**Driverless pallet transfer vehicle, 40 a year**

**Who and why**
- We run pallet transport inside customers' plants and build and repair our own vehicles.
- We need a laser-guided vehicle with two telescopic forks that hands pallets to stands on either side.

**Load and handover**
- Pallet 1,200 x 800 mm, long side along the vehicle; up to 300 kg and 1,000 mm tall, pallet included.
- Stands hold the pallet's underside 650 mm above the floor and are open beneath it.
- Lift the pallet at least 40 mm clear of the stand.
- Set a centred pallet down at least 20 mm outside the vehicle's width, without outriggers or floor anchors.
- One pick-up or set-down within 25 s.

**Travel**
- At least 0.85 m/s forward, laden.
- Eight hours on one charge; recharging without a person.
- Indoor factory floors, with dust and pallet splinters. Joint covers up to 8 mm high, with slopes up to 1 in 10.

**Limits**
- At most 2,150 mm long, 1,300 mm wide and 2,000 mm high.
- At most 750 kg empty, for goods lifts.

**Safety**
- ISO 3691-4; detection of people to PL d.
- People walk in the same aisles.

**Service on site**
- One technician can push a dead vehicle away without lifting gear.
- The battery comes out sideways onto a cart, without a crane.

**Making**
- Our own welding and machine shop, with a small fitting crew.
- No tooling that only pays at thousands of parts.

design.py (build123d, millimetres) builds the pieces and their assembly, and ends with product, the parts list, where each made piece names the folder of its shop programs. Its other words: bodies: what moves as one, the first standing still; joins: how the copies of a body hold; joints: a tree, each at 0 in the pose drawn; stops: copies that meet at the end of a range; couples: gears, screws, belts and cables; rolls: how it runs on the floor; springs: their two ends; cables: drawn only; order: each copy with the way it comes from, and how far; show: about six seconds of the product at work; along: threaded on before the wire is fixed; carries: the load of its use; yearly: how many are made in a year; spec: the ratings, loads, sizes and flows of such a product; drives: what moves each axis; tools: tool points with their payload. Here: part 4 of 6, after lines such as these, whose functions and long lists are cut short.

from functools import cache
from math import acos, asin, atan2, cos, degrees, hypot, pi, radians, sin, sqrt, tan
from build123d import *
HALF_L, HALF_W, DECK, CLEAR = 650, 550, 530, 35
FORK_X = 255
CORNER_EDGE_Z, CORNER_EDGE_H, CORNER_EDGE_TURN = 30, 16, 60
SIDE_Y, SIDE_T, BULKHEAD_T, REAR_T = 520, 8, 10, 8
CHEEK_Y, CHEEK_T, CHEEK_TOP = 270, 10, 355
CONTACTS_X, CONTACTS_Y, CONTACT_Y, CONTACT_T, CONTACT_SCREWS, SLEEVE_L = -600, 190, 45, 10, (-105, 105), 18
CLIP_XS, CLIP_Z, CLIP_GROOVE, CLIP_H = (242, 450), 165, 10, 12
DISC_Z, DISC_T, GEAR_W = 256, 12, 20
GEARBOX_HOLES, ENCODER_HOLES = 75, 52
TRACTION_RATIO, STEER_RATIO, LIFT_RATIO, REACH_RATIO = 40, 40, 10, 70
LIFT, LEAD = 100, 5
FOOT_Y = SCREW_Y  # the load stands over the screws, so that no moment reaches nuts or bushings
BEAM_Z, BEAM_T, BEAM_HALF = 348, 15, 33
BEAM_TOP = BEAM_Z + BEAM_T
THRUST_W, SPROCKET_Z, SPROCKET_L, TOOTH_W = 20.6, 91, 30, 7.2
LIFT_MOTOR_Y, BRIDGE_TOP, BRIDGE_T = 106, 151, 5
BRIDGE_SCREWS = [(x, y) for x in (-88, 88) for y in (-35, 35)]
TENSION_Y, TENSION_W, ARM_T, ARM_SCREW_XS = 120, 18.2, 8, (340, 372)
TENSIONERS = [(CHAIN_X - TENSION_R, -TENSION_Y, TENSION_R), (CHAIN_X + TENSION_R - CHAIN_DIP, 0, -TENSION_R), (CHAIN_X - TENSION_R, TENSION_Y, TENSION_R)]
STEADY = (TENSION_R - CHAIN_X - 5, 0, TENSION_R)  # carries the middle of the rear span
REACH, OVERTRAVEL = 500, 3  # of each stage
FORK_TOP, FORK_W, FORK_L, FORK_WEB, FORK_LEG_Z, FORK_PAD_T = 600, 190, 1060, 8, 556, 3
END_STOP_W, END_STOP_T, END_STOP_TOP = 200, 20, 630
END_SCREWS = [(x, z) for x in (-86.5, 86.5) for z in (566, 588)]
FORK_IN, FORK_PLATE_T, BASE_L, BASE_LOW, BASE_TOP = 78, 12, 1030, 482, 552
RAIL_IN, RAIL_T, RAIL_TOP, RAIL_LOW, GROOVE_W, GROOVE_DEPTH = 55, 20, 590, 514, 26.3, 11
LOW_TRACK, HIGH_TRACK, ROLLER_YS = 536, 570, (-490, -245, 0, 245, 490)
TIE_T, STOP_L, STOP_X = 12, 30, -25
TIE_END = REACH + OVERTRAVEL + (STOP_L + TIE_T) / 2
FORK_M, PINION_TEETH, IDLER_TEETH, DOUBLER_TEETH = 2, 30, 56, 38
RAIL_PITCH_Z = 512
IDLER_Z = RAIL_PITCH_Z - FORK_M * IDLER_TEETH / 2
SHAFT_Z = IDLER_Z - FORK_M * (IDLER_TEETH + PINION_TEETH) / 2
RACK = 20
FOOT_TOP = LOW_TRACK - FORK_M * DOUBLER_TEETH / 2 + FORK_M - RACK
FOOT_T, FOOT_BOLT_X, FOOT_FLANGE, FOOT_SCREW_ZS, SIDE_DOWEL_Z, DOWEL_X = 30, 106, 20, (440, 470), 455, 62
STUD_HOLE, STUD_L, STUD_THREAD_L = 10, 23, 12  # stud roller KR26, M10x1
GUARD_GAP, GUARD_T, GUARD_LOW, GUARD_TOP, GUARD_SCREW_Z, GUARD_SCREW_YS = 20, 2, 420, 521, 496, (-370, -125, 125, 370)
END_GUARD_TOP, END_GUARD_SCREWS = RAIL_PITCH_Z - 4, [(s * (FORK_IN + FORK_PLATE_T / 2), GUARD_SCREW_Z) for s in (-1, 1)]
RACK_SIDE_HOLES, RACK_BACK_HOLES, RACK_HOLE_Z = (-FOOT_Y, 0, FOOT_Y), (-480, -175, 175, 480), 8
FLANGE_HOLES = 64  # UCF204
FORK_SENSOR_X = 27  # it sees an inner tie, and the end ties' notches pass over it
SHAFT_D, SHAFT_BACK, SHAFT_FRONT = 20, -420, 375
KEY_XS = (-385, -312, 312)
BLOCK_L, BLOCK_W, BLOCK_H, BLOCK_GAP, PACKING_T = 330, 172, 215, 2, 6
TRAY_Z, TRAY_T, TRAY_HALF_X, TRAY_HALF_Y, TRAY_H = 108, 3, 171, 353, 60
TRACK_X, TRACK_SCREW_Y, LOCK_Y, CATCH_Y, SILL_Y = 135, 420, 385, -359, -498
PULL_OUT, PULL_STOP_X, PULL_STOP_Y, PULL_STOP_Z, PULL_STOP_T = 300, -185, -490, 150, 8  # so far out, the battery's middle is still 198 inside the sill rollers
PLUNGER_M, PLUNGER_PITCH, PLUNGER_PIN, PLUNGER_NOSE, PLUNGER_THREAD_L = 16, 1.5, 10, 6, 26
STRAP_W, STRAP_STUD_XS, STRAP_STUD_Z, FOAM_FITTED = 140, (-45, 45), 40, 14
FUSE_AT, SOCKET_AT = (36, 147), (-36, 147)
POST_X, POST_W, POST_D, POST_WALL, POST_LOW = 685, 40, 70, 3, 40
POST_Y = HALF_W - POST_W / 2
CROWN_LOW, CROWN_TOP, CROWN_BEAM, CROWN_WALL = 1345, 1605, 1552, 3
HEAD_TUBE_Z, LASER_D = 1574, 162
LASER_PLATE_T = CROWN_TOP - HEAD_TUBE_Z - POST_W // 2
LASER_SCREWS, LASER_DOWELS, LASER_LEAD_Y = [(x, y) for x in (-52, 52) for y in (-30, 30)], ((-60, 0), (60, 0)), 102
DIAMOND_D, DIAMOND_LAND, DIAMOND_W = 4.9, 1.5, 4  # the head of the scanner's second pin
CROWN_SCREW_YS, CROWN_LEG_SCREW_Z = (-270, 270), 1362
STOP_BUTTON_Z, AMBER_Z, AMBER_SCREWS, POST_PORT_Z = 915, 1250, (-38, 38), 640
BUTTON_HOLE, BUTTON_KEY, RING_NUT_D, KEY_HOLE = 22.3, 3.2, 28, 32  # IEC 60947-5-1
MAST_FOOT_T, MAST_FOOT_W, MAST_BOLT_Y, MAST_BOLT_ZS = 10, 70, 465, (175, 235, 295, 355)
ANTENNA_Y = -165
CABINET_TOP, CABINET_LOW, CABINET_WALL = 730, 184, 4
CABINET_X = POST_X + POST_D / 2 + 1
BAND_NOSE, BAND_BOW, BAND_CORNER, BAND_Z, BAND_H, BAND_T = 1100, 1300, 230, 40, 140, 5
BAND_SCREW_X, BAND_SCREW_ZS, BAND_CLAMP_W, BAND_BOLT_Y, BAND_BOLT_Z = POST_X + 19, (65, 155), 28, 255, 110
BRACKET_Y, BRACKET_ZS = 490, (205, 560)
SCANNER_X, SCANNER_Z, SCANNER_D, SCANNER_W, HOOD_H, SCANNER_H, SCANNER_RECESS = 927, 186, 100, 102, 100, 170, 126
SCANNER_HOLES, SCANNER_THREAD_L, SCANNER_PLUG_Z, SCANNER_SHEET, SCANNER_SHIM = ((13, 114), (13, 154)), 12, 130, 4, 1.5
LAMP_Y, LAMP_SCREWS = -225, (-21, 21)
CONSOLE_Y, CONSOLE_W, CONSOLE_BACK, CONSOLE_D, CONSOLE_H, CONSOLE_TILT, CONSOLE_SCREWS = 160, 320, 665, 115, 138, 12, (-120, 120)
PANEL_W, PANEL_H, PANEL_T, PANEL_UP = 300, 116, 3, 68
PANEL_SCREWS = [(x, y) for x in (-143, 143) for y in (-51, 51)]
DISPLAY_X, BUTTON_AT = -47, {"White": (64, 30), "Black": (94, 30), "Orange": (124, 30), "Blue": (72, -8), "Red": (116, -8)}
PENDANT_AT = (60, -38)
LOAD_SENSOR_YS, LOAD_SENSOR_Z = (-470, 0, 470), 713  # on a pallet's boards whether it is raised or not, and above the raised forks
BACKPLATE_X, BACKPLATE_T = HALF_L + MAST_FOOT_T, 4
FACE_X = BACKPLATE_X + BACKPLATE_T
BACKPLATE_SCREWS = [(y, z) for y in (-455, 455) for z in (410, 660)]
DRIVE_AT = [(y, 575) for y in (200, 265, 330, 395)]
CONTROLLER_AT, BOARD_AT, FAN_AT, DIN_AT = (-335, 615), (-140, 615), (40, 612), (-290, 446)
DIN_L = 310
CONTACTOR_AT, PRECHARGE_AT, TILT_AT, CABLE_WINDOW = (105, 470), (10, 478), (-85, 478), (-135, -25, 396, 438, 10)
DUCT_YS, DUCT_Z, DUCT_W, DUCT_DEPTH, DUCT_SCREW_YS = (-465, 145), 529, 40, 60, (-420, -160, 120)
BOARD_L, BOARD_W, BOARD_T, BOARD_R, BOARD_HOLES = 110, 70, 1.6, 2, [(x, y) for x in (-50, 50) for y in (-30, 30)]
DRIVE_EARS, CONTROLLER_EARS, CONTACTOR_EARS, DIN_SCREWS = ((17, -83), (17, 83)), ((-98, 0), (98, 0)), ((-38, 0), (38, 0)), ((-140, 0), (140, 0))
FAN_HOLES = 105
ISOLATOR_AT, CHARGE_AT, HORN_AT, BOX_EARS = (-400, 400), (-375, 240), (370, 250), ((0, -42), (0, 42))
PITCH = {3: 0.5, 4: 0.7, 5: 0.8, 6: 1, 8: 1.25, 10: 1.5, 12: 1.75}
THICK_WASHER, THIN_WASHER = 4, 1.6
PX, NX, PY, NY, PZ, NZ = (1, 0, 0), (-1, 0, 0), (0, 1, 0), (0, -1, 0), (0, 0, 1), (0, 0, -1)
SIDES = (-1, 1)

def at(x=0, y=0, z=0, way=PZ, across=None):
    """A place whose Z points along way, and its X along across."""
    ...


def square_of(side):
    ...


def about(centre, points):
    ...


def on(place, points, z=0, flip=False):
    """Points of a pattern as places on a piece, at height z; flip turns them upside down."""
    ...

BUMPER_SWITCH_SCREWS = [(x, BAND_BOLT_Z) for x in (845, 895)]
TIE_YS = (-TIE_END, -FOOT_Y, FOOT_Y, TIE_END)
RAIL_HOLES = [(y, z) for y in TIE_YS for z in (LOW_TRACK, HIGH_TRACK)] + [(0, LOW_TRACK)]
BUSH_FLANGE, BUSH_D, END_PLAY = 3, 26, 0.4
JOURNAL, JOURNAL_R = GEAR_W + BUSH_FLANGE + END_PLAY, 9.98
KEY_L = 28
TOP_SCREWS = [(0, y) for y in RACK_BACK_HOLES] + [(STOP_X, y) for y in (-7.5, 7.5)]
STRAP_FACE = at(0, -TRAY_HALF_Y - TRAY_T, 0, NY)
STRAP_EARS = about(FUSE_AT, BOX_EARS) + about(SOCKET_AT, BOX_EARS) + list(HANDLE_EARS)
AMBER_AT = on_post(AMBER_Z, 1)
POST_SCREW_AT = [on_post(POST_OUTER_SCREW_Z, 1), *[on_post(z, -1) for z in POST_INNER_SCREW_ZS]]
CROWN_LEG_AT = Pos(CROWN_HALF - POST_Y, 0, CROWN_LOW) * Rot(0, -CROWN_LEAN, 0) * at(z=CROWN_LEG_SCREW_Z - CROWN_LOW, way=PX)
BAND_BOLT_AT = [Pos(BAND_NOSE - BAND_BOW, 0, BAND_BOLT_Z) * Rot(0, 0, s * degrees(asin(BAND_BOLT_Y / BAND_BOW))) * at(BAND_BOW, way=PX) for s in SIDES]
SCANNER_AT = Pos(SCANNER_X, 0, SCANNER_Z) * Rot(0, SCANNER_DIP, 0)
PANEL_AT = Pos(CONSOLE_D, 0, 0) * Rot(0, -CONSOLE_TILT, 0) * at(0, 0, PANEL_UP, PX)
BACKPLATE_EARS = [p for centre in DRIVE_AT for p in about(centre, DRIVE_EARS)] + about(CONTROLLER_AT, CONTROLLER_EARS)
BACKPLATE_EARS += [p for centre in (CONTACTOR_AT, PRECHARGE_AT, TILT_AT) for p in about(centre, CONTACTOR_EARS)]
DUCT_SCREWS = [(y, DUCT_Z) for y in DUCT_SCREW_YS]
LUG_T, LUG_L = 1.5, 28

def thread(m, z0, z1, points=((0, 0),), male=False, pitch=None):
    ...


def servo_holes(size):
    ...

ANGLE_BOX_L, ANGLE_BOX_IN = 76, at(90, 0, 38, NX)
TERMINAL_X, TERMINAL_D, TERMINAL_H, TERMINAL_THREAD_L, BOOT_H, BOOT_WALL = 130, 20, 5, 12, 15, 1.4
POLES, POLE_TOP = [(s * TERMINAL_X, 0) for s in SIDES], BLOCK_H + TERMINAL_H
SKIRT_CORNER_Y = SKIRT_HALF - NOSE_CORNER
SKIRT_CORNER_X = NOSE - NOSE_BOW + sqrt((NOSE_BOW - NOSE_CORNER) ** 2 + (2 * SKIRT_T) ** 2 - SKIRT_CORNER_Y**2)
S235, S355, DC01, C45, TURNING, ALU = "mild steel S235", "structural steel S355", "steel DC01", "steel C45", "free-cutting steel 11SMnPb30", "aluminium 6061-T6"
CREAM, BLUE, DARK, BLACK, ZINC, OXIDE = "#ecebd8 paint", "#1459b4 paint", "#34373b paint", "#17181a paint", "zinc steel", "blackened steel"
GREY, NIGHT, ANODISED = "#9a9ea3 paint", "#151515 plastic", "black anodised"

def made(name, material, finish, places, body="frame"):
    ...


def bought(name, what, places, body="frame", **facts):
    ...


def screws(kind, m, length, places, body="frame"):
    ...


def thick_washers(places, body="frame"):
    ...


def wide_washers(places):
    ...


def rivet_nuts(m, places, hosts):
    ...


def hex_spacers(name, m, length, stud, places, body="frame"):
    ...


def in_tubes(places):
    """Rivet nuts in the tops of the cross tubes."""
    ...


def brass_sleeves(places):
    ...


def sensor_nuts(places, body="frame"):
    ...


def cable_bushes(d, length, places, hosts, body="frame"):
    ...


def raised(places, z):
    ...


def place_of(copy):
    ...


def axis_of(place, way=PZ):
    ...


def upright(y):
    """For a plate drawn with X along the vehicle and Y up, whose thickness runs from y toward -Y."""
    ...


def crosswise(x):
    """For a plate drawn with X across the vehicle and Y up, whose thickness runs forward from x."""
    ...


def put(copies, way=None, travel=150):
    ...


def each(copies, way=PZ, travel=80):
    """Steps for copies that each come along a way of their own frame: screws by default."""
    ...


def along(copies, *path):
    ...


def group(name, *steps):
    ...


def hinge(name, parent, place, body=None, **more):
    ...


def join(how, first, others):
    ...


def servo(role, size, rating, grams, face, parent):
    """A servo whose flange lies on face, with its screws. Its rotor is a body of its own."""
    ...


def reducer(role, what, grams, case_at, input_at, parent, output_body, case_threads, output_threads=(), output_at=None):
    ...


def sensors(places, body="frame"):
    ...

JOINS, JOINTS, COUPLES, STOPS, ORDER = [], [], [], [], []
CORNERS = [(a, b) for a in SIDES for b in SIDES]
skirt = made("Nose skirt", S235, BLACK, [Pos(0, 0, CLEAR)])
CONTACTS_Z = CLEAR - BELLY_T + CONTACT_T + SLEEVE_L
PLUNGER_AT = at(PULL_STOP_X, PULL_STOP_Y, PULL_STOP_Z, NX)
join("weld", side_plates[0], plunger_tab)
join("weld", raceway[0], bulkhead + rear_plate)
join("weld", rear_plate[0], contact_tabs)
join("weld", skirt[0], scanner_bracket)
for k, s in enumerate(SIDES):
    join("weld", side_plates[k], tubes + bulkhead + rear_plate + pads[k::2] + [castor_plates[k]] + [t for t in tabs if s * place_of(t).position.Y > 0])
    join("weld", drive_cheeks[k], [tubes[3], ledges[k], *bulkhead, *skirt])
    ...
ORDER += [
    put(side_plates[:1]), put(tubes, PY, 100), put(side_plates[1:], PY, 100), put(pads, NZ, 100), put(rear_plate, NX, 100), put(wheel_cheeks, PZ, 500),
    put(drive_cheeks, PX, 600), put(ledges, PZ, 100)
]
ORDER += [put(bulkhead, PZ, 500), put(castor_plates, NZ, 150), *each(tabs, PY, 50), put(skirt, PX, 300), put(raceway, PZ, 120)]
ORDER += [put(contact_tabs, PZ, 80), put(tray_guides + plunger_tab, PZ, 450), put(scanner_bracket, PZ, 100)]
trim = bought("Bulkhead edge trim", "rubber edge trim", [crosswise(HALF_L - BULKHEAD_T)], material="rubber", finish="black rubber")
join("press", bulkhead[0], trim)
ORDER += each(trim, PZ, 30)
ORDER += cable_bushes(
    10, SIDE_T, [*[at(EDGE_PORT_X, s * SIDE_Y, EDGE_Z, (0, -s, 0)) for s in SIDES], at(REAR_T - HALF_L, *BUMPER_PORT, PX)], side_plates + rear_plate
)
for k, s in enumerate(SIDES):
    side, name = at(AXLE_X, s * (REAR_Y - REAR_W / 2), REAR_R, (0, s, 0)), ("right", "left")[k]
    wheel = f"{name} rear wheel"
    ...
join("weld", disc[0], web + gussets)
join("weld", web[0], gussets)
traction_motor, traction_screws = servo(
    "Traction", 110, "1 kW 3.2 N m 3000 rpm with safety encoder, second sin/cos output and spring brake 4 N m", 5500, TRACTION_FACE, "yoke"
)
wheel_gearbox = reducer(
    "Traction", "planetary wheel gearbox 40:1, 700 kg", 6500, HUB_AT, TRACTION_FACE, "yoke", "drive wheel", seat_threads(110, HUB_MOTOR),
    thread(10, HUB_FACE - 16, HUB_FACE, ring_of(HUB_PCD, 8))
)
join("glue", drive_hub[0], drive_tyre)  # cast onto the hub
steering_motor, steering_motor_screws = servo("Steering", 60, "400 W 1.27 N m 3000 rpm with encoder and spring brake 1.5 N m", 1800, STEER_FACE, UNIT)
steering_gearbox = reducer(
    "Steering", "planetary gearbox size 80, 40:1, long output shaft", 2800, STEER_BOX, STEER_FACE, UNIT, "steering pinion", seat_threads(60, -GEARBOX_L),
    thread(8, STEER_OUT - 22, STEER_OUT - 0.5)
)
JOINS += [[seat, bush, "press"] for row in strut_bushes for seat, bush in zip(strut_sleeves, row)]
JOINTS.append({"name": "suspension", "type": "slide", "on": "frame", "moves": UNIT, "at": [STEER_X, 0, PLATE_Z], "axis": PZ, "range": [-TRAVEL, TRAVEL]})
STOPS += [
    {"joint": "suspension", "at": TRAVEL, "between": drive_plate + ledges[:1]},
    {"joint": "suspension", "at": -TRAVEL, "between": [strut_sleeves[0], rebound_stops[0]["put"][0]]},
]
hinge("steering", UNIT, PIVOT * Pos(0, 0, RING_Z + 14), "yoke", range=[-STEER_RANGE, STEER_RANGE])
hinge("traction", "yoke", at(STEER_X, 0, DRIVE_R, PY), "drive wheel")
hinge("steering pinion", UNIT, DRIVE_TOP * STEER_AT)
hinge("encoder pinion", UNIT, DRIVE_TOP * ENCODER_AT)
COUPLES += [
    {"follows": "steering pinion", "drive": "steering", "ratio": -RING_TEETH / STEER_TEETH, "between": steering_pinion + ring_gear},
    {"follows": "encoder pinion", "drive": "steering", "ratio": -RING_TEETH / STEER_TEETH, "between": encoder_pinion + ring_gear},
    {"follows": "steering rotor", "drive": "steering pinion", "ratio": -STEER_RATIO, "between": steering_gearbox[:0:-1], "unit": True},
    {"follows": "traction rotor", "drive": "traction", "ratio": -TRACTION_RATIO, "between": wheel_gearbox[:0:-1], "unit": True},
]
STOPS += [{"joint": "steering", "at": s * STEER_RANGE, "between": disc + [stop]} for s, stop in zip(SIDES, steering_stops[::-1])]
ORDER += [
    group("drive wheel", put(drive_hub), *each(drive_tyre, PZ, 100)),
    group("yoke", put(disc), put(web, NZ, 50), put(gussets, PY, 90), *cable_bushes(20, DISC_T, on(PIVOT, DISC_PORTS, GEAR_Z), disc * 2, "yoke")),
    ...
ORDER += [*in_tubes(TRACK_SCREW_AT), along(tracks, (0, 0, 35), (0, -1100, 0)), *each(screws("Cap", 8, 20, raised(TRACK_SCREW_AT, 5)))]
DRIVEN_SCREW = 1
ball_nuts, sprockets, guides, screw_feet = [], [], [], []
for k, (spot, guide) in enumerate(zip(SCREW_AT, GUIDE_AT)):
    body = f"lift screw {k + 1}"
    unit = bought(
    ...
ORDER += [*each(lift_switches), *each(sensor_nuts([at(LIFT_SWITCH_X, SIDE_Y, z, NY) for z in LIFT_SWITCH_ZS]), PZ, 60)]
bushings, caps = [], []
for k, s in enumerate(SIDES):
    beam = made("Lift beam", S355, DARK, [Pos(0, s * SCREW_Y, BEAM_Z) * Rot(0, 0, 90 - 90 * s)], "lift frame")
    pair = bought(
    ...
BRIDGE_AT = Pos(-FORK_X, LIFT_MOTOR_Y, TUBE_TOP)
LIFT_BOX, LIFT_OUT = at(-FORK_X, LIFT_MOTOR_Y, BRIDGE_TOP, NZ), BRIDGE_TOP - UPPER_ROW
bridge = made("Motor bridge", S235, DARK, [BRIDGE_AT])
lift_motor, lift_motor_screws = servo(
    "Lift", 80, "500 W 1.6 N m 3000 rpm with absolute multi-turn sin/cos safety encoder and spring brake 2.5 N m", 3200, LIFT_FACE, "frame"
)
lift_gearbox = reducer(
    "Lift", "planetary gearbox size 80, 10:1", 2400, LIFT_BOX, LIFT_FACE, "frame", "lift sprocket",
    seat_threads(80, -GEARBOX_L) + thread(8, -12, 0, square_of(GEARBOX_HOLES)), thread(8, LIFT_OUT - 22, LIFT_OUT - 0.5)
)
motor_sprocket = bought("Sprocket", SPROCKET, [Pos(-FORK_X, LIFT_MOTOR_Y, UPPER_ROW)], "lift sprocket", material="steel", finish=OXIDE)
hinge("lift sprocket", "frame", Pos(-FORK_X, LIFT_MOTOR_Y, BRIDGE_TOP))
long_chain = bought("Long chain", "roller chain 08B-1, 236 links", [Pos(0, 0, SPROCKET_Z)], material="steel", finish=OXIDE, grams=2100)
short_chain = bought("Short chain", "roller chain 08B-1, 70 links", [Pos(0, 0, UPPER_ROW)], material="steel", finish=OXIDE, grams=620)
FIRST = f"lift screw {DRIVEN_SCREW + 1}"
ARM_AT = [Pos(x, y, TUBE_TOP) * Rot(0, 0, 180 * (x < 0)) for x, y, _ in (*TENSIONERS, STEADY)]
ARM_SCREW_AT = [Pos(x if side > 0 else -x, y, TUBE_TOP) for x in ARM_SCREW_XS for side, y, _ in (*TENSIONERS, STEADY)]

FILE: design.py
ORDER += [
    *in_tubes(on(BRIDGE_AT, BRIDGE_SCREWS) + ARM_SCREW_AT),
    put(made("Tension arm", S235, ZINC, ARM_AT), PZ, 500),
    *each(thick_washers(raised(ARM_SCREW_AT, ARM_T))),
    *each(screws("Cap", 8, 30, raised(ARM_SCREW_AT, ARM_T + THICK_WASHER))),
    *each(bought("Washer M12", "ISO7089 M12", raised(ARM_AT, ARM_T))),
]
TENSION = "idler sprocket 08B-1, 18 teeth, on a sealed ball bearing, bore 12"
for k, (x, y, r) in enumerate((*TENSIONERS, STEADY), 1):
    body, spot = f"tension sprocket {k}", Pos(x, y, SPROCKET_Z + TOOTH_W / 2)
    wheel = bought("Tension sprocket", TENSION, [spot], body, material="steel", finish=ZINC, grams=230)
    race = bought("Tension sprocket bearing", TENSION, [spot], material="steel", finish="steel", grams=35)
    hinge(body, "frame", spot)
    COUPLES += [{"follows": body, "drive": FIRST, "between": [*wheel, sprockets[DRIVEN_SCREW]], "belt": long_chain[0], "crossed": r < 0}]
    ORDER += [put(wheel + race, PZ, 500), *each(screws("Cap", 12, 30, [spot * Pos(0, 0, TENSION_W / 2)]))]
ORDER += [
    group(
        "lift drive",
        put(bridge), put(lift_gearbox, PZ, 80), *each(screws("Cap", 8, 16, on(LIFT_BOX, square_of(GEARBOX_HOLES), BRIDGE_T))), put(motor_sprocket, NZ, 80),
        *each(thick_washers([LIFT_BOX * Pos(0, 0, LIFT_OUT)], "lift sprocket")),
        *each(screws("Cap", 8, 20, [LIFT_BOX * Pos(0, 0, LIFT_OUT + THICK_WASHER)], "lift sprocket")), put(lift_motor, PZ, 60),
        *each(lift_motor_screws, PZ, 200),
    ),
    {"put": long_chain, "in_place": "opened"},
    put(["@lift drive"], PZ, 550),
    *each(screws("Cap", 8, 20, on(BRIDGE_AT, BRIDGE_SCREWS, BRIDGE_T))),
    {"put": short_chain, "in_place": "opened"},
]
JOINTS.append({"name": "lift", "type": "slide", "on": "frame", "moves": "lift frame", "at": [0, 0, BEAM_Z], "axis": PZ, "range": [0, LIFT]})
STOPS += [{"joint": "lift", "at": 0, "between": [bushings[0], guides[0]]}, {"joint": "lift", "at": LIFT, "between": [bushings[0], caps[0]]}]
COUPLES += [{"follows": FIRST, "drive": "lift", "ratio": -360 / LEAD, "between": ball_nuts[DRIVEN_SCREW], "unit": True}]

COUPLES += [
    {"follows": f"lift screw {k + 1}", "drive": FIRST, "between": [sprockets[k], sprockets[DRIVEN_SCREW]], "belt": long_chain[0]}
    for k in range(4) if k != DRIVEN_SCREW
]
COUPLES += [
    {"follows": "lift sprocket", "drive": FIRST, "between": [*motor_sprocket, sprockets[DRIVEN_SCREW]], "belt": short_chain[0]},
    {"follows": "lift rotor", "drive": "lift sprocket", "ratio": -LIFT_RATIO, "between": lift_gearbox[:0:-1], "unit": True},
]

# ---- Forks: the rear one is the front one turned round
ROLLER = "sealed stud roller KR26, 26 x 12, stud M10x1 x 23, with thrust button"
PER_DEGREE = pi * FORK_M / 360  # mm a degree and tooth
reach_pinions, fork_tops, fork_sensors, side_guards = [], [], [], []
for s, name in ((1, "front"), (-1, "rear")):
    fork = Pos(s * FORK_X, 0, 0) * Rot(0, 0, 90 - 90 * s)
    middle, top, idler_body, doubler_body = (f"{name} {part}" for part in ("middle stage", "fork", "idler", "doubling pinion"))
    out, back = (s, 0, 0), (-s, 0, 0)

    def rollers(sides, z, wall, body):
        """Steps for rollers whose shanks sit in a wall, and for their nuts."""
        places = [fork * at(a * FORK_IN, y, z, (-a, 0, 0)) for a in sides for y in ROLLER_YS]
        threads = thread(10, -STUD_L, STUD_THREAD_L - STUD_L, male=True, pitch=1)
        studs = bought("Stud roller", ROLLER, places, body, material="steel", finish="steel", grams=60, threads=threads)
        return *each(studs, PZ, 30), *each(bought("Thin nut M10x1", "ISO4035 M10x1", [p * at(z=-wall, way=NZ) for p in places], body), PZ, 20)

    def side_dowels(a, plate):
        places = [fork * at(a * (FORK_IN + FORK_PLATE_T), b * FOOT_Y, SIDE_DOWEL_Z, (-a, 0, 0)) for b in SIDES]
        pins = bought("Fork dowel", "ISO2338 8x24", places, "lift frame")
        join("press", plate[0], pins)
        return each(pins, PZ, 30)

    def bushed(gear_copy, place, body):
        bush = bought("Flanged bush", "flanged sintered bronze bush ISO 2795, 20 x 26 x 20", [place], body, material="bronze", finish="bronze")
        join("press", gear_copy[0], bush)
        return group(body, put(gear_copy), *each(bush, PZ, 40))

    def rail_screws(a, points):
        floor = RAIL_IN + RAIL_T - GROOVE_DEPTH - 0.3
        return each(screws("Countersunk", 6, 20, [fork * at(a * floor, -a * y, z, (a, 0, 0)) for y, z in points], middle))

    def top_screws(points):
        return each(screws("Countersunk", 6, 16, on(fork, points, FORK_TOP - 0.3), top))

    def side_screws(a, ys):
        return screws("Cap", 8, 25, [fork * at(a * (FORK_IN + FORK_PLATE_T), y, z, (a, 0, 0)) for y in ys for z in FOOT_SCREW_ZS], "lift frame")

    plain_rail = made("Fork rail", "alloy steel 42CrMo4", OXIDE, [fork * at(-RAIL_IN, way=NX, across=NY)], middle)
    toothed_rail = made("Toothed rail", "alloy steel 42CrMo4", OXIDE, [fork * crosswise(RAIL_IN)], middle)
    ties = made("Fork tie", ALU, ANODISED, [fork * (at(0, y - TIE_T / 2, 0, PY, NX) if abs(y) == TIE_END else upright(y + TIE_T / 2)) for y in TIE_YS], middle)
    SPINDLE = fork * at(0, 0, LOW_TRACK, PX, PZ)
    spindle = made("Doubler axle", "alloy steel 42CrMo4", OXIDE, [SPINDLE], middle)
    doubler = made("Doubling pinion", C45, OXIDE, [SPINDLE * Pos(0, 0, (END_PLAY - GEAR_W) / 2)], doubler_body)
    distance = made("Doubler spacer", TURNING, OXIDE, [SPINDLE * Pos(0, 0, JOURNAL - GEAR_W / 2)], middle)
    ORDER += [bushed(doubler, place_of(doubler[0]), doubler_body)]
    ORDER += [
        group(f"{name} doubler", put(spindle), put(["@" + doubler_body], out, 90), put(distance, out, 70)),
        group(middle, put(plain_rail), put(ties, out, 40), *rail_screws(-1, RAIL_HOLES[:-1]), put(toothed_rail, out, 40), *rail_screws(1, RAIL_HOLES[:-1])),
    ]

    channel = made("Fork top", ALU, ANODISED, [fork], top)
    mat = made("Fork pad", "rubber NBR", "#8d948c rubber", [fork * Pos(0, 0, FORK_TOP)], top)
    join("glue", channel[0], mat)
    top_rack = made("Fork rack", C45, OXIDE, [fork * at(0, 0, FORK_TOP - FORK_WEB - RACK + FORK_M, NX)], top)
    top_stop = made("Top stop", C45, OXIDE, [fork * Pos(STOP_X, 0, FORK_TOP - FORK_WEB)], top)
    end_stops = made("End stop", ALU, ANODISED, [fork * at(0, b * FORK_L / 2, 0, (0, b, 0), (-b, 0, 0)) for b in SIDES], top)
    ORDER += [
        group(top, put(channel), *rollers(SIDES, HIGH_TRACK, FORK_W / 2 - FORK_IN, top), put(top_rack, NZ, 50), *top_screws(TOP_SCREWS[:-2])),
        group(
            f"{name} stages",
            put(["@" + middle]), put(["@" + top], PY, 1100), put(top_stop, NZ, 100), *top_screws(TOP_SCREWS[-2:]), put([f"@{name} doubler"], NZ, 100),
            *rail_screws(-1, RAIL_HOLES[-1:]), *rail_screws(1, RAIL_HOLES[-1:]), *each(end_stops, PZ, 40),
            *each(screws("Cap", 6, 25, [q for stop in end_stops for q in on(place_of(stop), END_SCREWS, END_STOP_T - 6.5)], top)), put(mat, PZ, 50),
        ),
    ]

    feet = made("Fork foot", ALU, ANODISED, [fork * upright(b * FOOT_Y + FOOT_T / 2) for b in SIDES], "lift frame")
    bracket = made("Rack bracket", ALU, ANODISED, [fork * upright(STOP_L / 2)], "lift frame")
    base_rack = made("Fork rack", C45, OXIDE, [fork * crosswise(0) * Pos(0, FOOT_TOP + RACK - FORK_M)], "lift frame")
    plain_side = made("Fork side", S355, BLACK, [fork * crosswise(-FORK_IN - FORK_PLATE_T)], "lift frame")
    drive_side = made("Fork drive side", S355, BLACK, [fork * crosswise(FORK_IN)], "lift frame")
    END_GUARD_AT = [fork * at(0, b * BASE_L / 2, 0, (0, b, 0), (-b, 0, 0)) for b in SIDES]
    end_guards = made("End guard", "aluminium 5052-H32", ANODISED, END_GUARD_AT, "lift frame")
    side_guards += made("Side guard", "aluminium 5052-H32", ANODISED, [fork * Rot(0, 0, angle) for angle in (0, 180)], "lift frame")
    STUB = fork * at(FORK_IN - JOURNAL, 0, IDLER_Z, PX, PZ)
    stub = made("Idler axle", "alloy steel 42CrMo4", OXIDE, [STUB], "lift frame")
    idler = made("Idler", C45, OXIDE, [STUB * Pos(0, 0, END_PLAY / 2) * Rot(0, 0, 180 / IDLER_TEETH)], idler_body)
    STUB_END = STUB * Pos(0, 0, JOURNAL + FORK_PLATE_T)
    fork_sensors += sensors([fork * at(FORK_SENSOR_X, s * FOOT_Y, RAIL_PITCH_Z - 62, NZ)], "lift frame")
    sensor_nut = sensor_nuts([fork * at(FORK_SENSOR_X, s * FOOT_Y, FOOT_TOP, PZ, PY)], "lift frame")
    ORDER += [bushed(idler, place_of(idler[0]), idler_body)]
    ORDER += [
        group(
            f"{name} drive side", put(drive_side), *rollers([1], LOW_TRACK, FORK_PLATE_T, "lift frame"), *side_dowels(1, drive_side),
            put(["@" + idler_body], back, 40), put(stub, back, 60),
            *each(thick_washers([STUB_END], "lift frame")), *each(screws("Cap", 8, 20, [STUB_END * Pos(0, 0, THICK_WASHER)], "lift frame"))
        )
    ]
    ORDER += [
        group(
            f"{name} telescope",
            put(plain_side), *rollers([-1], LOW_TRACK, FORK_PLATE_T, "lift frame"), *side_dowels(-1, plain_side), put(feet + bracket, out, 40),
            *each(side_screws(-1, RACK_SIDE_HOLES)), put(base_rack, PZ, 60),
            *each(screws("Cap", 6, 35, [fork * at(RACK / 2, y, FOOT_TOP + RACK_HOLE_Z, PX) for y in RACK_SIDE_HOLES], "lift frame")),
            put(fork_sensors[-1:], PZ, 80), put(sensor_nut, PZ, 40),
            along([f"@{name} stages"], (s * 14.5, 0, 0), (0, 0, 120)), put([f"@{name} drive side"], out, 60), *each(side_screws(1, (-FOOT_Y, FOOT_Y))),
            *each(end_guards, PZ, 40), *each(screws("Button", 5, 12, [q for p in END_GUARD_AT for q in on(p, END_GUARD_SCREWS, GUARD_T)], "lift frame")),
        )
    ]
    dowels = bought("Fork dowel", "ISO2338 8x24", on(fork, [(DOWEL_X, b * FOOT_Y) for b in SIDES], BEAM_TOP - 12), "lift frame")
    JOINS += [[dowel, f"Lift beam-{1 + (place_of(dowel).position.Y > 0)}", "press"] for dowel in dowels]
    ORDER += [
        put(dowels, PZ, 200), put([f"@{name} telescope"], PZ, 320),
        *each(screws("Cap", 10, 35, on(fork, [(a * FOOT_BOLT_X, b * FOOT_Y) for a, b in CORNERS], BEAM_TOP + FOOT_FLANGE), "lift frame"), PZ, 280)
    ]
    PINION_AT = fork * at(RAIL_IN + RAIL_T, 0, SHAFT_Z, NX, PZ)
    reach_pinions += made("Reach pinion", C45, OXIDE, [PINION_AT], "cross shaft")
    ORDER += [along(reach_pinions[-1:], (-s * 25, 0, 0), (0, 0, -30), (-s * 260, 0, 0), (0, 0, 350))]

    reach, end = "reach" if s > 0 else "rear reach", REACH + OVERTRAVEL
    JOINTS.append({"name": reach, "type": "slide", "on": "lift frame", "moves": middle, "at": [s * FORK_X, 0, LOW_TRACK], "axis": PY, "range": [-end, end]})
    JOINTS.append({"name": top, "type": "slide", "on": middle, "moves": top, "at": [s * FORK_X, 0, HIGH_TRACK], "axis": PY, "range": [-end, end]})
    hinge(idler_body, "lift frame", at(s * (FORK_X + FORK_IN - JOURNAL / 2), 0, IDLER_Z, PX))
    hinge(doubler_body, middle, at(s * FORK_X, 0, LOW_TRACK, PX))
    for b, tie in zip(SIDES, (ties[0], ties[-1])):
        STOPS += [{"joint": reach, "at": -s * b * end, "between": [tie, *bracket]}, {"joint": top, "at": s * b * end, "between": [*top_stop, tie]}]
    if s > 0:
        COUPLES += [{"follows": idler_body, "drive": reach, "ratio": -1 / (PER_DEGREE * IDLER_TEETH), "between": idler + toothed_rail}]
        COUPLES += [{"follows": "cross shaft", "drive": idler_body, "ratio": -IDLER_TEETH / PINION_TEETH, "between": reach_pinions[-1:] + idler}]
    else:
        COUPLES += [{"follows": idler_body, "drive": "cross shaft", "ratio": -PINION_TEETH / IDLER_TEETH, "between": idler + reach_pinions[-1:]}]
        COUPLES += [{"follows": reach, "drive": idler_body, "ratio": -PER_DEGREE * IDLER_TEETH, "between": toothed_rail + idler}]
    COUPLES += [{"follows": doubler_body, "drive": reach, "ratio": -1 / (PER_DEGREE * DOUBLER_TEETH), "between": doubler + base_rack}]
    COUPLES += [{"follows": top, "drive": doubler_body, "ratio": -PER_DEGREE * DOUBLER_TEETH, "between": top_rack + doubler}]
    fork_tops += channel

FORK_OUT = FORK_X + FORK_IN + FORK_PLATE_T
shaft = made("Cross shaft", C45, OXIDE, [Pos(0, 0, SHAFT_Z)], "cross shaft")
keys = bought(
    "Parallel key", f"parallel key DIN 6885 A 6 x 6 x {KEY_L}", [Pos(x, 0, SHAFT_Z + SHAFT_D / 2 - 3.5) for x in KEY_XS], "cross shaft", material="steel",
    finish="steel"
)
join("press", shaft[0], keys)
BEARING_AT, UCF = at(FORK_OUT, 0, SHAFT_Z, PX), "flange bearing unit 204, with concentric clamp collar"
flange_bearing = bought("Flange bearing housing", UCF, [BEARING_AT], "lift frame", material="cast iron", finish="#2f5d46 paint", grams=450)
flange_bearing += bought("Flange bearing insert", UCF, [BEARING_AT], "cross shaft", material="steel", finish="steel", grams=160)
join("clamp", shaft[0], flange_bearing[1:])
REACH_BOX = at(-FORK_OUT, 0, SHAFT_Z, NX, NY)
REACH_FACE = REACH_BOX * ANGLE_BOX_IN * Rot(0, 0, -90)
reach_motor, reach_motor_screws = servo(
    "Reach", 60, "400 W 1.27 N m 3000 rpm with absolute multi-turn encoder and spring brake 1.5 N m", 1800, REACH_FACE, "lift frame"
)
neck_threads = [
    {"male": False, "d": 5, "pitch": PITCH[5], "from": list((ANGLE_BOX_IN * Pos(x, y, 0)).position), "to": list((ANGLE_BOX_IN * Pos(x, y, 14)).position)}
    for x, y in servo_holes(60)
]
reach_gearbox = reducer(
    "Reach", "right-angle hollow-shaft gearbox 70:1", 3200, REACH_BOX, REACH_FACE, "lift frame", "cross shaft", neck_threads,
    output_at=at(-FORK_OUT, 0, SHAFT_Z, NX, PZ)
)
hinge("cross shaft", "lift frame", at(0, 0, SHAFT_Z, PX))
COUPLES += [{"follows": "reach rotor", "drive": "cross shaft", "ratio": REACH_RATIO, "between": reach_gearbox[:0:-1], "unit": True}]
ORDER += [
    group("cross shaft", put(shaft), put(keys, PZ, 20)),
    put(["@cross shaft"], NX, 1100),
    *each(screws("Set", 6, 10, [place_of(p) * at(-SHAFT_D / 2 - 10, 0, 28, NX) for p in reach_pinions], "cross shaft"), PZ, 40),
    along(flange_bearing, (50, 0, 0), (0, 0, 300)),
    *each(screws("Cap", 10, 25, on(BEARING_AT, square_of(FLANGE_HOLES), 11), "lift frame"), PZ, 40),
    group("reach drive", put(reach_gearbox), put(reach_motor, NY, 60), *each(reach_motor_screws, PZ, 180)),
    along(["@reach drive"], (-100, 0, 0), (0, 0, 300)),
    *each(screws("Cap", 10, 90, on(REACH_BOX, square_of(FLANGE_HOLES), ANGLE_BOX_L), "lift frame"), PZ, 100),
]
for side_guard in side_guards:
    spots = [place_of(side_guard) * at(FORK_IN + FORK_PLATE_T, y, GUARD_SCREW_Z, PX) for y in GUARD_SCREW_YS]
    ORDER += each(hex_spacers("Guard spacer", 5, GUARD_GAP, 8, spots, "lift frame"), PZ, 20)
    ORDER += [along([side_guard], [12 * v for v in axis_of(spots[0])], (0, 0, 230))]
    ORDER += [*each(screws("Button", 5, 10, raised(spots, GUARD_GAP + GUARD_T), "lift frame"), PZ, 20)]

# ---- Battery: it is unscrewed, unplugged, unlatched and rolled out to the right, up to its stop; with a cart under it, the pull-out plunger is drawn
TRAY_AT = Pos(0, 0, TRAY_Z)
LEG_FACE = TRAY_AT * STRAP_FACE
BLOCK_YS = [(k - 1.5) * (BLOCK_W + BLOCK_GAP) for k in range(4)]
tray = made("Battery tray", S235, DARK, [TRAY_AT])
tray_stop = made("Tray stop", S235, DARK, [Pos(-TRAY_HALF_X, PULL_STOP_Y + PLUNGER_PIN / 2 + PULL_OUT, PULL_STOP_Z - PULL_STOP_T / 2)])
join("weld", tray[0], tray_stop)
blocks = bought(
    "Battery block", "battery 12 V 100 Ah, sealed lead-acid", [TRAY_AT * Pos(0, y, TRAY_T) for y in BLOCK_YS], material="ABS", finish="#4a4f55 plastic",
    grams=30500, threads=thread(8, POLE_TOP - TERMINAL_THREAD_L, POLE_TOP, POLES)
)
# From plus to minus: the block, its pole's side, and the way that the lead leaves
POLE_LEADS = ((0, 1, -90), (0, -1, 90), (1, -1, -90), (1, 1, 90), (2, 1, -90), (2, -1, 90), (3, -1, -90), (3, 1, -120))
POLE_AT = [place_of(blocks[k]) * Pos(s * TERMINAL_X, 0, POLE_TOP) * Rot(0, 0, angle) for k, s, angle in POLE_LEADS]
boots = bought("Terminal boot", "insulating boot for an M8 pole and its lug", raised(POLE_AT, -TERMINAL_H), material="rubber", finish="black rubber")
JOINS += [[boot, blocks[k], "press"] for boot, (k, _, _) in zip(boots, POLE_LEADS)]
pole_steps = [
    *each(bought("Pole lug", "cable lug DIN 46234, 16 mm2, M8", POLE_AT, material="copper", finish="#c9ccd0 paint")),
    *each(bought("Washer M8", "ISO7089 M8", raised(POLE_AT, LUG_T))), *each(screws("Button", 8, 12, raised(POLE_AT, LUG_T + THIN_WASHER))), *each(boots)
]
packing = bought(
    "Battery packing", "self-adhesive EPDM foam strip 20 x 6", [place_of(cell) * Pos(0, 0, 8 + 24 * (k % 2)) for k, cell in enumerate(blocks)], material="foam",
    finish="black rubber"
)
JOINS += [[cell, band, "glue"] for cell, band in zip(blocks, packing)]
ORDER += [group(f"block {k}", put([cell]), put([band], NZ, 70)) for k, (cell, band) in enumerate(zip(blocks, packing), 1)]
strap = made("Battery strap", S235, DARK, [TRAY_AT])
foam_strips = bought(
    "Battery foam", "self-adhesive EPDM foam strip 30 x 20", on(TRAY_AT, [(s * (STRAP_W / 2 - 17), 0) for s in SIDES], TRAY_T + BLOCK_H), material="foam",
    finish="black rubber"
)
STRAP_NUT_AT = [TRAY_AT * at(x, s * (TRAY_HALF_Y + TRAY_T), STRAP_STUD_Z, (0, s, 0)) for s in SIDES for x in STRAP_STUD_XS]
tray_studs = bought("Press-in stud", "STUD M5x15", raised(STRAP_NUT_AT, -2 * TRAY_T))
strap_studs = bought("Press-in stud", "STUD M5x15", on(LEG_FACE, STRAP_EARS, -TRAY_T))
join("glue", strap[0], foam_strips)
join("press", tray[0], tray_studs)
join("press", strap[0], strap_studs)
CONNECTOR = "keyed two-pole battery connector 120 A"
fuse = bought("Main fuse", "slow fuse 58 V 50 A in a covered holder", on(LEG_FACE, [FUSE_AT]), material="PA6", finish=NIGHT, grams=150)
connector = bought("Battery socket", CONNECTOR, on(LEG_FACE, [SOCKET_AT]), material="PC", finish="#1f4fc0 plastic", grams=120)
connector += bought("Battery plug", CONNECTOR, on(LEG_FACE, [SOCKET_AT]), material="PC", finish="#1f4fc0 plastic", grams=120)
strap_washers = bought("Washer M5", "ISO7089 M5", STRAP_NUT_AT)
battery_nuts = bought("Locking nut M5", "ISO7040 M5", raised(STRAP_NUT_AT, 1) + on(LEG_FACE, STRAP_EARS, 3))
handle = bought("Battery handle", "bow handle 96 x 42 with screw-on feet", [LEG_FACE], material="aluminium", finish=ANODISED)
ORDER += [group("battery strap", put(strap), *each(strap_studs, NZ, 30), put(foam_strips, NZ, 220))]
ORDER += [
    group(
        "battery", put(tray), put(tray_stop, NX, 30), *each(tray_studs, NZ, 30), *[put([f"@block {k + 1}"], PZ, 250) for k in range(4)],
        put(["@battery strap"], PZ, 230), *each(strap_washers + fuse + handle), put(connector, NY, 80), *each(battery_nuts), *pole_steps
    )
]
LOCK_AT, CATCH_AT = on(TRAY_AT, [(a * TRACK_X, b * LOCK_Y) for a, b in CORNERS], TRAY_T), TRAY_AT * Pos(-TRACK_X, CATCH_Y)
catch = bought(
    "Index plunger", "index plunger M10x1, pin 5, with rest position", [CATCH_AT], material="steel", finish=OXIDE, threads=thread(10, 0, 17, male=True, pitch=1)
)
ORDER += [
    put(["@battery"], NY, 1000), group("catch", put(catch), put(bought("Thin nut M10x1", "ISO4035 M10x1", [CATCH_AT * Pos(0, 0, TRAY_T)]), NZ, 20)),
    along(["@catch"], (0, 0, 15), (0, -200, 0)), *each(thick_washers(LOCK_AT)), *each(screws("Cap", 8, 20, raised(LOCK_AT, THICK_WASHER)))
]
plunger = bought(
    "Pull-out plunger", "index plunger M16x1.5, pin 10 x 12, without rest position", [PLUNGER_AT], material="steel", finish=OXIDE, grams=90,
    threads=thread(PLUNGER_M, 0, PLUNGER_THREAD_L, male=True, pitch=PLUNGER_PITCH)
)
plunger_nut = bought("Thin nut M16x1.5", "ISO4035 M16x1.5", raised([PLUNGER_AT], PLUNGER_NOSE + PULL_STOP_T))
ORDER += [group("pull-out stop", put(plunger), put(plunger_nut, PX, 40)), along(["@pull-out stop"], (-120, 0, 0), (0, 0, 60), (0, -100, 0))]
CLIP_AT = [at(x, -SIDE_Y, CLIP_Z, PY, PX) for x in CLIP_XS]
clips = bought("Cable clip", "twin saddle clip for 9 mm leads", CLIP_AT, material="PA6", finish=NIGHT), screws("Button", 5, 20, raised(CLIP_AT, CLIP_H))
ORDER += [along(copies, (0, 24, 0), (90, 0, 0), (0, 0, 100), (0, -150, 0)) for copies in clips]

# ---- Switchgear on the bulkhead, and the charging contacts
CONTACTOR = "contactor 48 V 100 A with mirror contact, coil 24 V with suppressor"
gear_at = [at(HALF_L - BULKHEAD_T, *ISOLATOR_AT, NX, NY), at(HALF_L, *HORN_AT, PX), at(HALF_L - BULKHEAD_T, *CHARGE_AT, NX, NY)]
switchgear = bought("Battery isolator", "lockable battery isolator switch 48 V 100 A", gear_at[:1], material="PA6", finish="#c0281e plastic", grams=300)
switchgear += bought("Horn", "horn 24 V 3 W", gear_at[1:2], material="ABS", finish=NIGHT, grams=200)
switchgear += bought("Charging contactor", CONTACTOR, gear_at[2:], material="PA6", finish=NIGHT, grams=450)
ORDER += [
    *each(switchgear, PZ, 40), along(screws("Button", 5, 10, on(gear_at[0], BOX_EARS, 3)), (-120, 0, 0), (0, 0, 400)),
    *each(screws("Button", 5, 10, on(gear_at[1], BOX_EARS, 3)) + screws("Button", 4, 10, on(gear_at[2], CONTACTOR_EARS, 3)))
]
# The contacts face the floor, between the wheel tracks; the vehicle drives forward over the charger, which raises its collectors
CONTACTS_AT = at(CONTACTS_X, CONTACTS_Y, CONTACTS_Z, NZ, PY)
contact_block = made("Contact block", "acetal (POM)", NIGHT, [CONTACTS_AT])
contacts = made("Charging contact", "copper", "copper", on(CONTACTS_AT, [(s * CONTACT_Y, 0) for s in SIDES], SLEEVE_L))
STUD_AT = [Pos(CONTACTS_X, CONTACTS_Y + s * CONTACT_Y, CONTACTS_Z) for s in SIDES]
BLOCK_SCREW_AT = on(CONTACTS_AT, [(y, 0) for y in CONTACT_SCREWS], SLEEVE_L)
lugs = bought("Cable lug", "cable lug DIN 46234, 10 mm2, M8", STUD_AT, material="copper", finish="#c9ccd0 paint")
ORDER += [
    group(
        "contacts", put(contact_block), *each(contacts), *each(brass_sleeves(raised(STUD_AT, -SLEEVE_L))), *each(lugs),
        *each(bought("Washer M8", "ISO7089 M8", raised(STUD_AT, LUG_T))), *each(screws("Cap", 8, 30, raised(STUD_AT, LUG_T + THIN_WASHER)))
    ),
    put(["@contacts"], NZ, 60)
]
ORDER += [*each(wide_washers(BLOCK_SCREW_AT)), *each(screws("Cap", 6, 30, raised(BLOCK_SCREW_AT, THIN_WASHER)))]

# ---- Backplate
FACE = crosswise(FACE_X)
backplate = made("Backplate", S235, ZINC, [crosswise(BACKPLATE_X)])
trim = bought("Backplate edge trim", "rubber edge trim", [crosswise(BACKPLATE_X)], material="rubber", finish="black rubber")
join("press", backplate[0], trim)
drives = bought(
    "Servo drive", "servo drive 48 V, 30 A lasting and 80 A peak, with 24 V logic supply, safe brake output, quick-stop input, STO, encoder output and CANopen",
    on(FACE, DRIVE_AT), material="aluminium", finish="#23262a paint", grams=800
)
control = bought(
    "Vehicle controller", "vehicle controller 24 V 15 W, CANopen and Ethernet, 32 inputs and outputs", on(FACE, [CONTROLLER_AT]), material="aluminium",
    finish=GREY, grams=900
)
cases = bought("Main contactor", CONTACTOR, on(FACE, [CONTACTOR_AT]), material="PA6", finish=NIGHT, grams=450)
cases += bought("Precharge unit", "precharge unit 48 V, 22 ohm 50 W with relay, coil 24 V", on(FACE, [PRECHARGE_AT]), material="aluminium", finish=GREY, grams=120)
cases += bought("Tilt switch", "safety inclination switch 24 V, two channels, set to 0.7 deg of roll", on(FACE, [TILT_AT]), material="aluminium", finish=GREY, grams=150)
duct = bought("Wiring duct", f"slotted wiring duct {DUCT_W} x {DUCT_DEPTH}", [FACE], material="PVC", finish="#8b8f93 plastic", grams=250)
blower = bought("Fan", "fan 120 mm 24 V 4 W", on(FACE, [FAN_AT]), material="PBT", finish=NIGHT, grams=180)
guard = bought("Fan guard", "finger guard 120, punched steel", on(FACE, [FAN_AT], 25), material="steel", finish=ZINC)
din = bought("Mounting rail", f"mounting rail EN 60715 35 x 7.5 x {DIN_L}", on(FACE, [DIN_AT]), material="steel", finish=ZINC)
RELAY = "programmable safety relay 24 V, PL d, twenty two-channel inputs, five of them for 8k2, three encoder inputs, sixteen safe outputs, feedback loop"
# name: width, height, depth, place on the rail, what it is, colour, grams
MODULES = {
    "Safety relay": (112, 100, 110, -97, RELAY, "#f0c010 plastic", 750),
    "Radio": (36, 100, 90, -21, "WLAN client 24 V 5 W", "#5b6168 plastic", 250),
    "Converter": (50, 120, 105, 28, "DC converter 48 V to 24 V 240 W", "aluminium", 650),
    "Terminal block": (80, 70, 55, 98, "terminal block with fuses, 48 V and 24 V", "#b9b9ae plastic", 300),
}
modules = [
    bought(name, what + ", with rail clip", on(FACE * Pos(*DIN_AT), [(x, 0)]), material="PA6", finish=colour, grams=grams)[0]
    for name, (_, _, _, x, what, colour, grams) in MODULES.items()
]
join("clamp", din[0], modules)
pillars = bought(
    "Board pillar", "hexagon spacer M3 x 10, male and female", on(FACE, about(BOARD_AT, BOARD_HOLES)), material="brass", finish="brass",
    threads=thread(3, -5, 0, male=True) + thread(3, 2, 10)
)
board = made("Output board", "FR4", "green", on(FACE, [BOARD_AT], 10))
ORDER += [
    group(
        "backplate",
        put(backplate), *each(trim + drives + control + cases + blower + din + duct + pillars), *each(guard),
        *each(screws("Button", 4, 8, on(FACE, BACKPLATE_EARS, 3)), PZ, 130),
        *each(screws("Button", 4, 6, on(FACE, about(DIN_AT, DIN_SCREWS), 1) + on(FACE, DUCT_SCREWS, 2))),
        *each(screws("Button", 4, 30, on(FACE, about(FAN_AT, square_of(FAN_HOLES)), 26))), *[along([m], (0, -360, 0), (50, 0, 0)) for m in modules[::-1]],
        *each(board), *each(screws("Button", 3, 8, on(FACE, about(BOARD_AT, BOARD_HOLES), 10 + BOARD_T))),
    ),
]

# ---- Mast
POST_AT = [Pos(POST_X, s * POST_Y, 0) * Rot(0, 0, 90 * s) for s in SIDES]
posts = made("Right post", S235, CREAM, POST_AT[:1]) + made("Left post", S235, CREAM, POST_AT[1:])
head_tube = made("Head tube", S235, CREAM, [Pos(POST_X, 0, HEAD_TUBE_Z)])
cabinet_tube = made("Cabinet tube", S235, CREAM, [Pos(POST_X, 0, CABINET_TOP - POST_W / 2)])
mast_feet = made("Mast foot", S235, CREAM, [at(BACKPLATE_X, way=NX, across=NY), crosswise(HALF_L)])
LASER_SEAT = Pos(POST_X, 0, HEAD_TUBE_Z + POST_W / 2)
laser_plate = made("Laser plate", S235, CREAM, [LASER_SEAT])
for column, foot in zip(posts, mast_feet):
    join("weld", column, head_tube + cabinet_tube + [foot])
join("weld", head_tube[0], laser_plate)
crown = made("Crown", "ABS", "#1768c6 paint", [Pos(POST_X, 0, CROWN_LOW)])
LASER = "laser navigation scanner 360 deg, 24 V 15 W"
laser = bought("Navigation scanner", LASER, [Pos(POST_X, 0, CROWN_TOP)], material="aluminium", finish=BLACK, grams=1700, threads=thread(6, 0, 14, LASER_SCREWS))
laser += bought("Navigation scanner head", LASER, [Pos(POST_X, 0, CROWN_TOP + 92)], material="aluminium", finish="#d8262c paint", grams=100)
laser += bought("Navigation scanner plug", LASER, [Pos(POST_X, 0, CROWN_TOP)], material="PA6", finish=NIGHT, grams=25)
LASER_DOWEL_AT = on(LASER_SEAT, LASER_DOWELS, LASER_PLATE_T - 6)
laser_dowels = bought("Laser dowel", "ISO2338 5x12", LASER_DOWEL_AT[:1])
laser_dowels += bought(
    "Laser diamond pin", f"diamond locating pin, hardened, shank 5 m6 x 6, head {DIAMOND_D} x 6", LASER_DOWEL_AT[1:], material="steel", finish="steel"
)
join("press", laser_plate[0], laser_dowels)
CROWN_SPACER_AT, CROWN_SPACER_L = on(LASER_SEAT, [(0, y) for y in CROWN_SCREW_YS]), LASER_PLATE_T - CROWN_WALL
CROWN_LEG_SCREW_AT = [p * CROWN_LEG_AT for p in POST_AT]
crown_pads = bought("Crown pad", "self-adhesive sponge rubber ring 14 x 5 x 9", raised(CROWN_LEG_SCREW_AT, -CROWN_WALL), material="rubber", finish="black rubber")
join("glue", crown[0], crown_pads)
LOAD_SENSOR_AT = [at(POST_X - POST_D / 2, y, LOAD_SENSOR_Z, NX) for y in LOAD_SENSOR_YS]
load_sensors = bought(
    "Load sensor", "photoelectric sensor M18x1, 24 V, with moulded lead and keyed plug", raised(LOAD_SENSOR_AT, 6), material="brass", finish="chrome", grams=60,
    threads=thread(18, -40, 0, male=True, pitch=1)
)
load_sensor_nuts = bought("Load sensor lock nut", "thin nut M18x1", LOAD_SENSOR_AT, material="brass", finish="chrome", threads=thread(18, 0, 4, pitch=1))
STOP_BUTTON_AT = [at(POST_X + POST_D / 2, s * POST_Y, STOP_BUTTON_Z, PX, PZ) for s in SIDES]


def buttons(name, what, colour, places):
    pushed = bought(name, what, places, material="PA6", finish=colour, grams=45, threads=thread(22, -16, 0, male=True, pitch=1))
    return pushed, bought(
        "Ring nut", "ring nut M22x1", [p * Pos(0, 0, -PANEL_T) for p in places], material="PA6", finish=NIGHT, threads=thread(22, -7, 0, pitch=1)
    )


stop_buttons, stop_nuts = buttons("Emergency stop button", "compact emergency stop button 40 mm, two NC contacts, 24 V", "#c8201c plastic", STOP_BUTTON_AT)
plugs = bought(
    "Blanking plug", f"ribbed blanking plug {KEY_HOLE}", [at(POST_X - POST_D / 2, s * POST_Y, STOP_BUTTON_Z, NX) for s in SIDES], material="LDPE",
    finish="#ecebd8 plastic"
)
JOINS += [[plug, column, "press"] for plug, column in zip(plugs, posts)]

amber = bought("Amber lamp", "LED marker lamp 24 V 2 W", [p * AMBER_AT for p in POST_AT], material="PC", finish="#e06a10 plastic", grams=50)
BEACON, BEACON_AT = "LED signal tower 70 mm, red, 24 V 3 W, on a pole", Pos(POST_X, LAMP_Y, CABINET_TOP)
beacon = bought("Signal lamp pole", BEACON, [BEACON_AT], material="aluminium", finish="aluminium", grams=80)
beacon += bought("Signal lamp body", BEACON, [BEACON_AT * Pos(0, 0, 68)], material="PC", finish=NIGHT, grams=180)
beacon += bought("Signal lamp lens", BEACON, [BEACON_AT * Pos(0, 0, 178)], material="PC", finish="#9c1420 plastic", grams=70)
CONSOLE_AT = Pos(CONSOLE_BACK, CONSOLE_Y, CABINET_TOP)
PANEL_FACE = CONSOLE_AT * PANEL_AT * Pos(0, 0, PANEL_T)
console = made("Console", "PA12", "#1768c6 paint", [CONSOLE_AT])
panel = made("Console panel", "aluminium 5052-H32", "#c3c8c4 paint", [CONSOLE_AT * PANEL_AT])
panel_inserts = bought("Insert M3", "INSERT M3x6", on(CONSOLE_AT * PANEL_AT, PANEL_SCREWS))
floor_inserts = bought("Insert M5", "INSERT M5x8", on(Pos(POST_X + 12, CONSOLE_Y, CABINET_TOP), [(0, y) for y in CONSOLE_SCREWS], 0, True))
join("press", console[0], panel_inserts + floor_inserts)  # set hot
screen = bought(
    "Operator display", "operator display with keypad, 24 V 5 W, with panel clip", [PANEL_FACE * Pos(DISPLAY_X, 0)], material="ABS", finish="#39443f plastic",
    grams=400
)
pendant = bought(
    "Pendant socket", "keyed socket M16 for the hand pendant, 24 V, with cap and panel clip", on(PANEL_FACE, [PENDANT_AT]), material="PA6", finish=NIGHT, grams=20
)
join("clamp", panel[0], screen + pendant)
keys_on_panel = [
    buttons(f"{colour} {role}", f"{role} 22 mm, 24 V", paint, [PANEL_FACE * Pos(*BUTTON_AT[colour])])
    for colour, role, paint in (
        ("White", "start button", "#f4f4f0 plastic"), ("Black", "key switch", NIGHT), ("Orange", "pilot lamp", "#f08a24 plastic"),
        ("Blue", "reset button", "#1f4fc0 plastic"), ("Red", "halt button", "#c8201c plastic")
    )
]
ORDER += [
    group("panel", put(panel), *each(screen + pendant), *each([b[0][0] for b in keys_on_panel]), *each([b[1][0] for b in keys_on_panel], NZ, 50)),
    group(
        "console", put(console), *each(panel_inserts + floor_inserts, PZ, 20), put(["@panel"], axis_of(PANEL_FACE), 80),
        *each(screws("Button", 3, 8, on(PANEL_FACE, PANEL_SCREWS)))
    ),
    group("crown", put(crown), *each(crown_pads, NZ, 20)),
    group(
        "mast",
        put(posts[:1]), put(cabinet_tube, PY, 50), put(posts[1:], PY, 50), put(head_tube, PZ, 80), put(mast_feet, NX, 50), put(laser_plate, PZ, 50),
        put(laser_dowels, PZ, 20), *each(hex_spacers("Crown spacer", 4, CROWN_SPACER_L, 6, CROWN_SPACER_AT)), put(["@crown"], PZ, 300),
        *each(screws("Button", 4, 8, raised(CROWN_SPACER_AT, LASER_PLATE_T)) + screws("Button", 4, 16, CROWN_LEG_SCREW_AT)),
        *each(screws("Button", 4, 6, [p * q for p in POST_AT for q in POST_SCREW_AT])), *each(load_sensors), *each(load_sensor_nuts),
        *cable_bushes(10, SIDE_T, [p * at(z=-POST_D, way=NZ) for p in LOAD_SENSOR_AT], cabinet_tube * 3),
        put(laser, PZ, 50), *each(screws("Cap", 6, 20, on(LASER_SEAT, LASER_SCREWS, 0, True))),
        *each(
            bought(
                "Radio antenna", "stub antenna 2.4 GHz, M12x1", [at(POST_X, ANTENNA_Y, HEAD_TUBE_Z - POST_W / 2, NZ)], material="ABS", finish=NIGHT,
                threads=thread(12, -8, 0, male=True, pitch=1)
            )
        ),
        *each(stop_buttons), *each(stop_nuts, NZ, 90), *each(plugs), *each(amber),
        *each(screws("Button", 3, 8, [q for p in POST_AT for q in on(p * AMBER_AT, [(x, 0) for x in AMBER_SCREWS], 5)])),
        *rivet_nuts(4, on(BEACON_AT, [(0, y) for y in LAMP_SCREWS]), cabinet_tube * 2), put(beacon, PZ, 50),
        *each(screws("Button", 4, 16, on(BEACON_AT, [(0, y) for y in LAMP_SCREWS], 6)), PZ, 30),
        put(["@console"], PZ, 50),
        *each(screws("Cap", 5, 10, on(Pos(POST_X + 12, CONSOLE_Y, CABINET_TOP - POST_WALL), [(0, y) for y in CONSOLE_SCREWS], 0, True))),
        *cable_bushes(20, POST_W, [at(x, y, CABINET_TOP - POST_W, NZ) for x, y in ((POST_X, LAMP_Y), (POST_X + 12, CONSOLE_Y))], cabinet_tube * 2),
        *cable_bushes(24, 4, [p * at(-POST_W / 2, 0, POST_PORT_Z, NX) for p in POST_AT], posts),
        put(["@backplate"], PX, 150), *each(screws("Button", 6, 12, on(FACE, BACKPLATE_SCREWS))),
    ),
    put(["@mast"], PZ, 750),
    *each(screws("Cap", 10, 20, on(crosswise(BACKPLATE_X), [(s * MAST_BOLT_Y, z) for s in SIDES for z in MAST_BOLT_ZS]))),
]

# ---- Cabinet cover, low scanner and bumper
cover = made("Cabinet cover", "ABS", BLUE, [Pos(CABINET_X, 0, CABINET_TOP)])
BRACKET_AT = [at(CABINET_X, s * BRACKET_Y, z, (0, 0, s)) for s in SIDES for z in BRACKET_ZS]
cover_brackets = made("Cover bracket", "ABS", NIGHT, BRACKET_AT)
cover_inserts = bought("Insert M6", "INSERT M6x12", [at(BACKPLATE_X, s * BRACKET_Y, z, NX) for s in SIDES for z in BRACKET_ZS])
join("glue", cover[0], cover_brackets)
JOINS += [[insert, holder, "press"] for insert, holder in zip(cover_inserts, cover_brackets)]  # set hot
SCANNER = "safety laser scanner 190 deg, type 3, PL d, protective field 2 m, a near and a far field at once, field select inputs, 24 V 8 W"
SCANNER_SCREW_AT = [at(x, s * SCANNER_W / 2, z, (0, s, 0)) for s in SIDES for x, z in SCANNER_HOLES]
scanner = bought(
    "Obstacle scanner", SCANNER, [SCANNER_AT], material="aluminium", finish="#3f9be0 paint", grams=950,
    threads=[
        {"male": False, "d": 5, "pitch": PITCH[5], "from": list(p.position), "to": list((p * Pos(0, 0, -SCANNER_THREAD_L)).position)} for p in SCANNER_SCREW_AT
    ]
)
scanner += bought("Obstacle scanner window", SCANNER, [SCANNER_AT], material="PC", finish=NIGHT, grams=150)
scanner += bought("Obstacle scanner plug", SCANNER, [SCANNER_AT], material="PA6", finish=NIGHT, grams=30)
SHIM_AT = [SCANNER_AT * p for p in SCANNER_SCREW_AT]
shims = bought("Scanner shim", "laminated shim washer 5.3 x 15 x 2, peels in layers of 0.05", SHIM_AT, material="stainless steel", finish="steel")
ORDER += [
    put(scanner, axis_of(SCANNER_AT, PX), 60), put(shims, axis_of(SCANNER_AT, PX), 100),
    *each(screws("Button", 5, 16, raised(SHIM_AT, SCANNER_SHIM + SCANNER_SHEET)), PZ, 30)
]
CORD_SWITCH = "pull-cord safety switch, 5 N, opens on a slack and on a pulled cord, self-resetting, with tensioning eye, two NC contacts, 24 V"
bumper_switches = bought(
    "Bumper switch", CORD_SWITCH, [at(0, s * BAND_BOLT_Y, BAND_BOLT_Z, (0, -s, 0)) for s in SIDES], material="zinc", finish="#f0c010 paint", grams=250
)
ORDER += [along([switch], (0, -s * 3, 0), (0, 0, -120)) for s, switch in zip(SIDES, bumper_switches)]
ORDER += each(screws("Cap", 5, 40, [at(x, s * (CHEEK_Y - 30), z, (0, -s, 0)) for s in SIDES for x, z in BUMPER_SWITCH_SCREWS]), PZ, 50)
corner_edges = bought(
    "Corner edge", "self-adhesive safety contact edge 16 x 32, 8k2, EPDM, with moulded lead and keyed plug",
    [at(SKIRT_CORNER_X, s * SKIRT_CORNER_Y, CORNER_EDGE_Z, (0, 0, -s), (0, s, 0)) for s in SIDES], material="rubber EPDM", finish="black rubber", grams=80
)
join("glue", skirt[0], corner_edges)
ORDER += each(corner_edges, PX, 120)
# The band bends when it is touched; it is drawn stiff
band = made("Bumper band", "PC", "#e8871c plastic", [Location()])
CLAMP_AT = [at(BAND_SCREW_X, s * (HALF_W + BAND_T), 0, (0, s, 0), (-s, 0, 0)) for s in SIDES]
CLAMP_SCREW_AT = [q for p in CLAMP_AT for q in on(p, [(0, z) for z in BAND_SCREW_ZS])]
BAND_NUT_AT = [p * at(z=-BAND_T - 0.03, way=NZ) for p in BAND_BOLT_AT]
eye_nuts = bought("Eye nut", "eye nut DIN 582 M6", raised(BAND_NUT_AT, THIN_WASHER), material="steel", finish=ZINC, threads=thread(6, 0, 8.5))
band_bolts = *each(wide_washers(BAND_BOLT_AT + BAND_NUT_AT)), *each(screws("Button", 6, 16, raised(BAND_BOLT_AT, THIN_WASHER))), *each(eye_nuts)
ORDER += [
    *rivet_nuts(5, raised(CLAMP_SCREW_AT, -BAND_T), [column for column in posts for _ in BAND_SCREW_ZS]), group("bumper", put(band), *band_bolts),
    put(["@bumper"], PX, 450)
]
ORDER += [*each(made("Band clamp", "aluminium 5052-H32", "aluminium", CLAMP_AT)), *each(screws("Button", 5, 20, raised(CLAMP_SCREW_AT, 3)))]
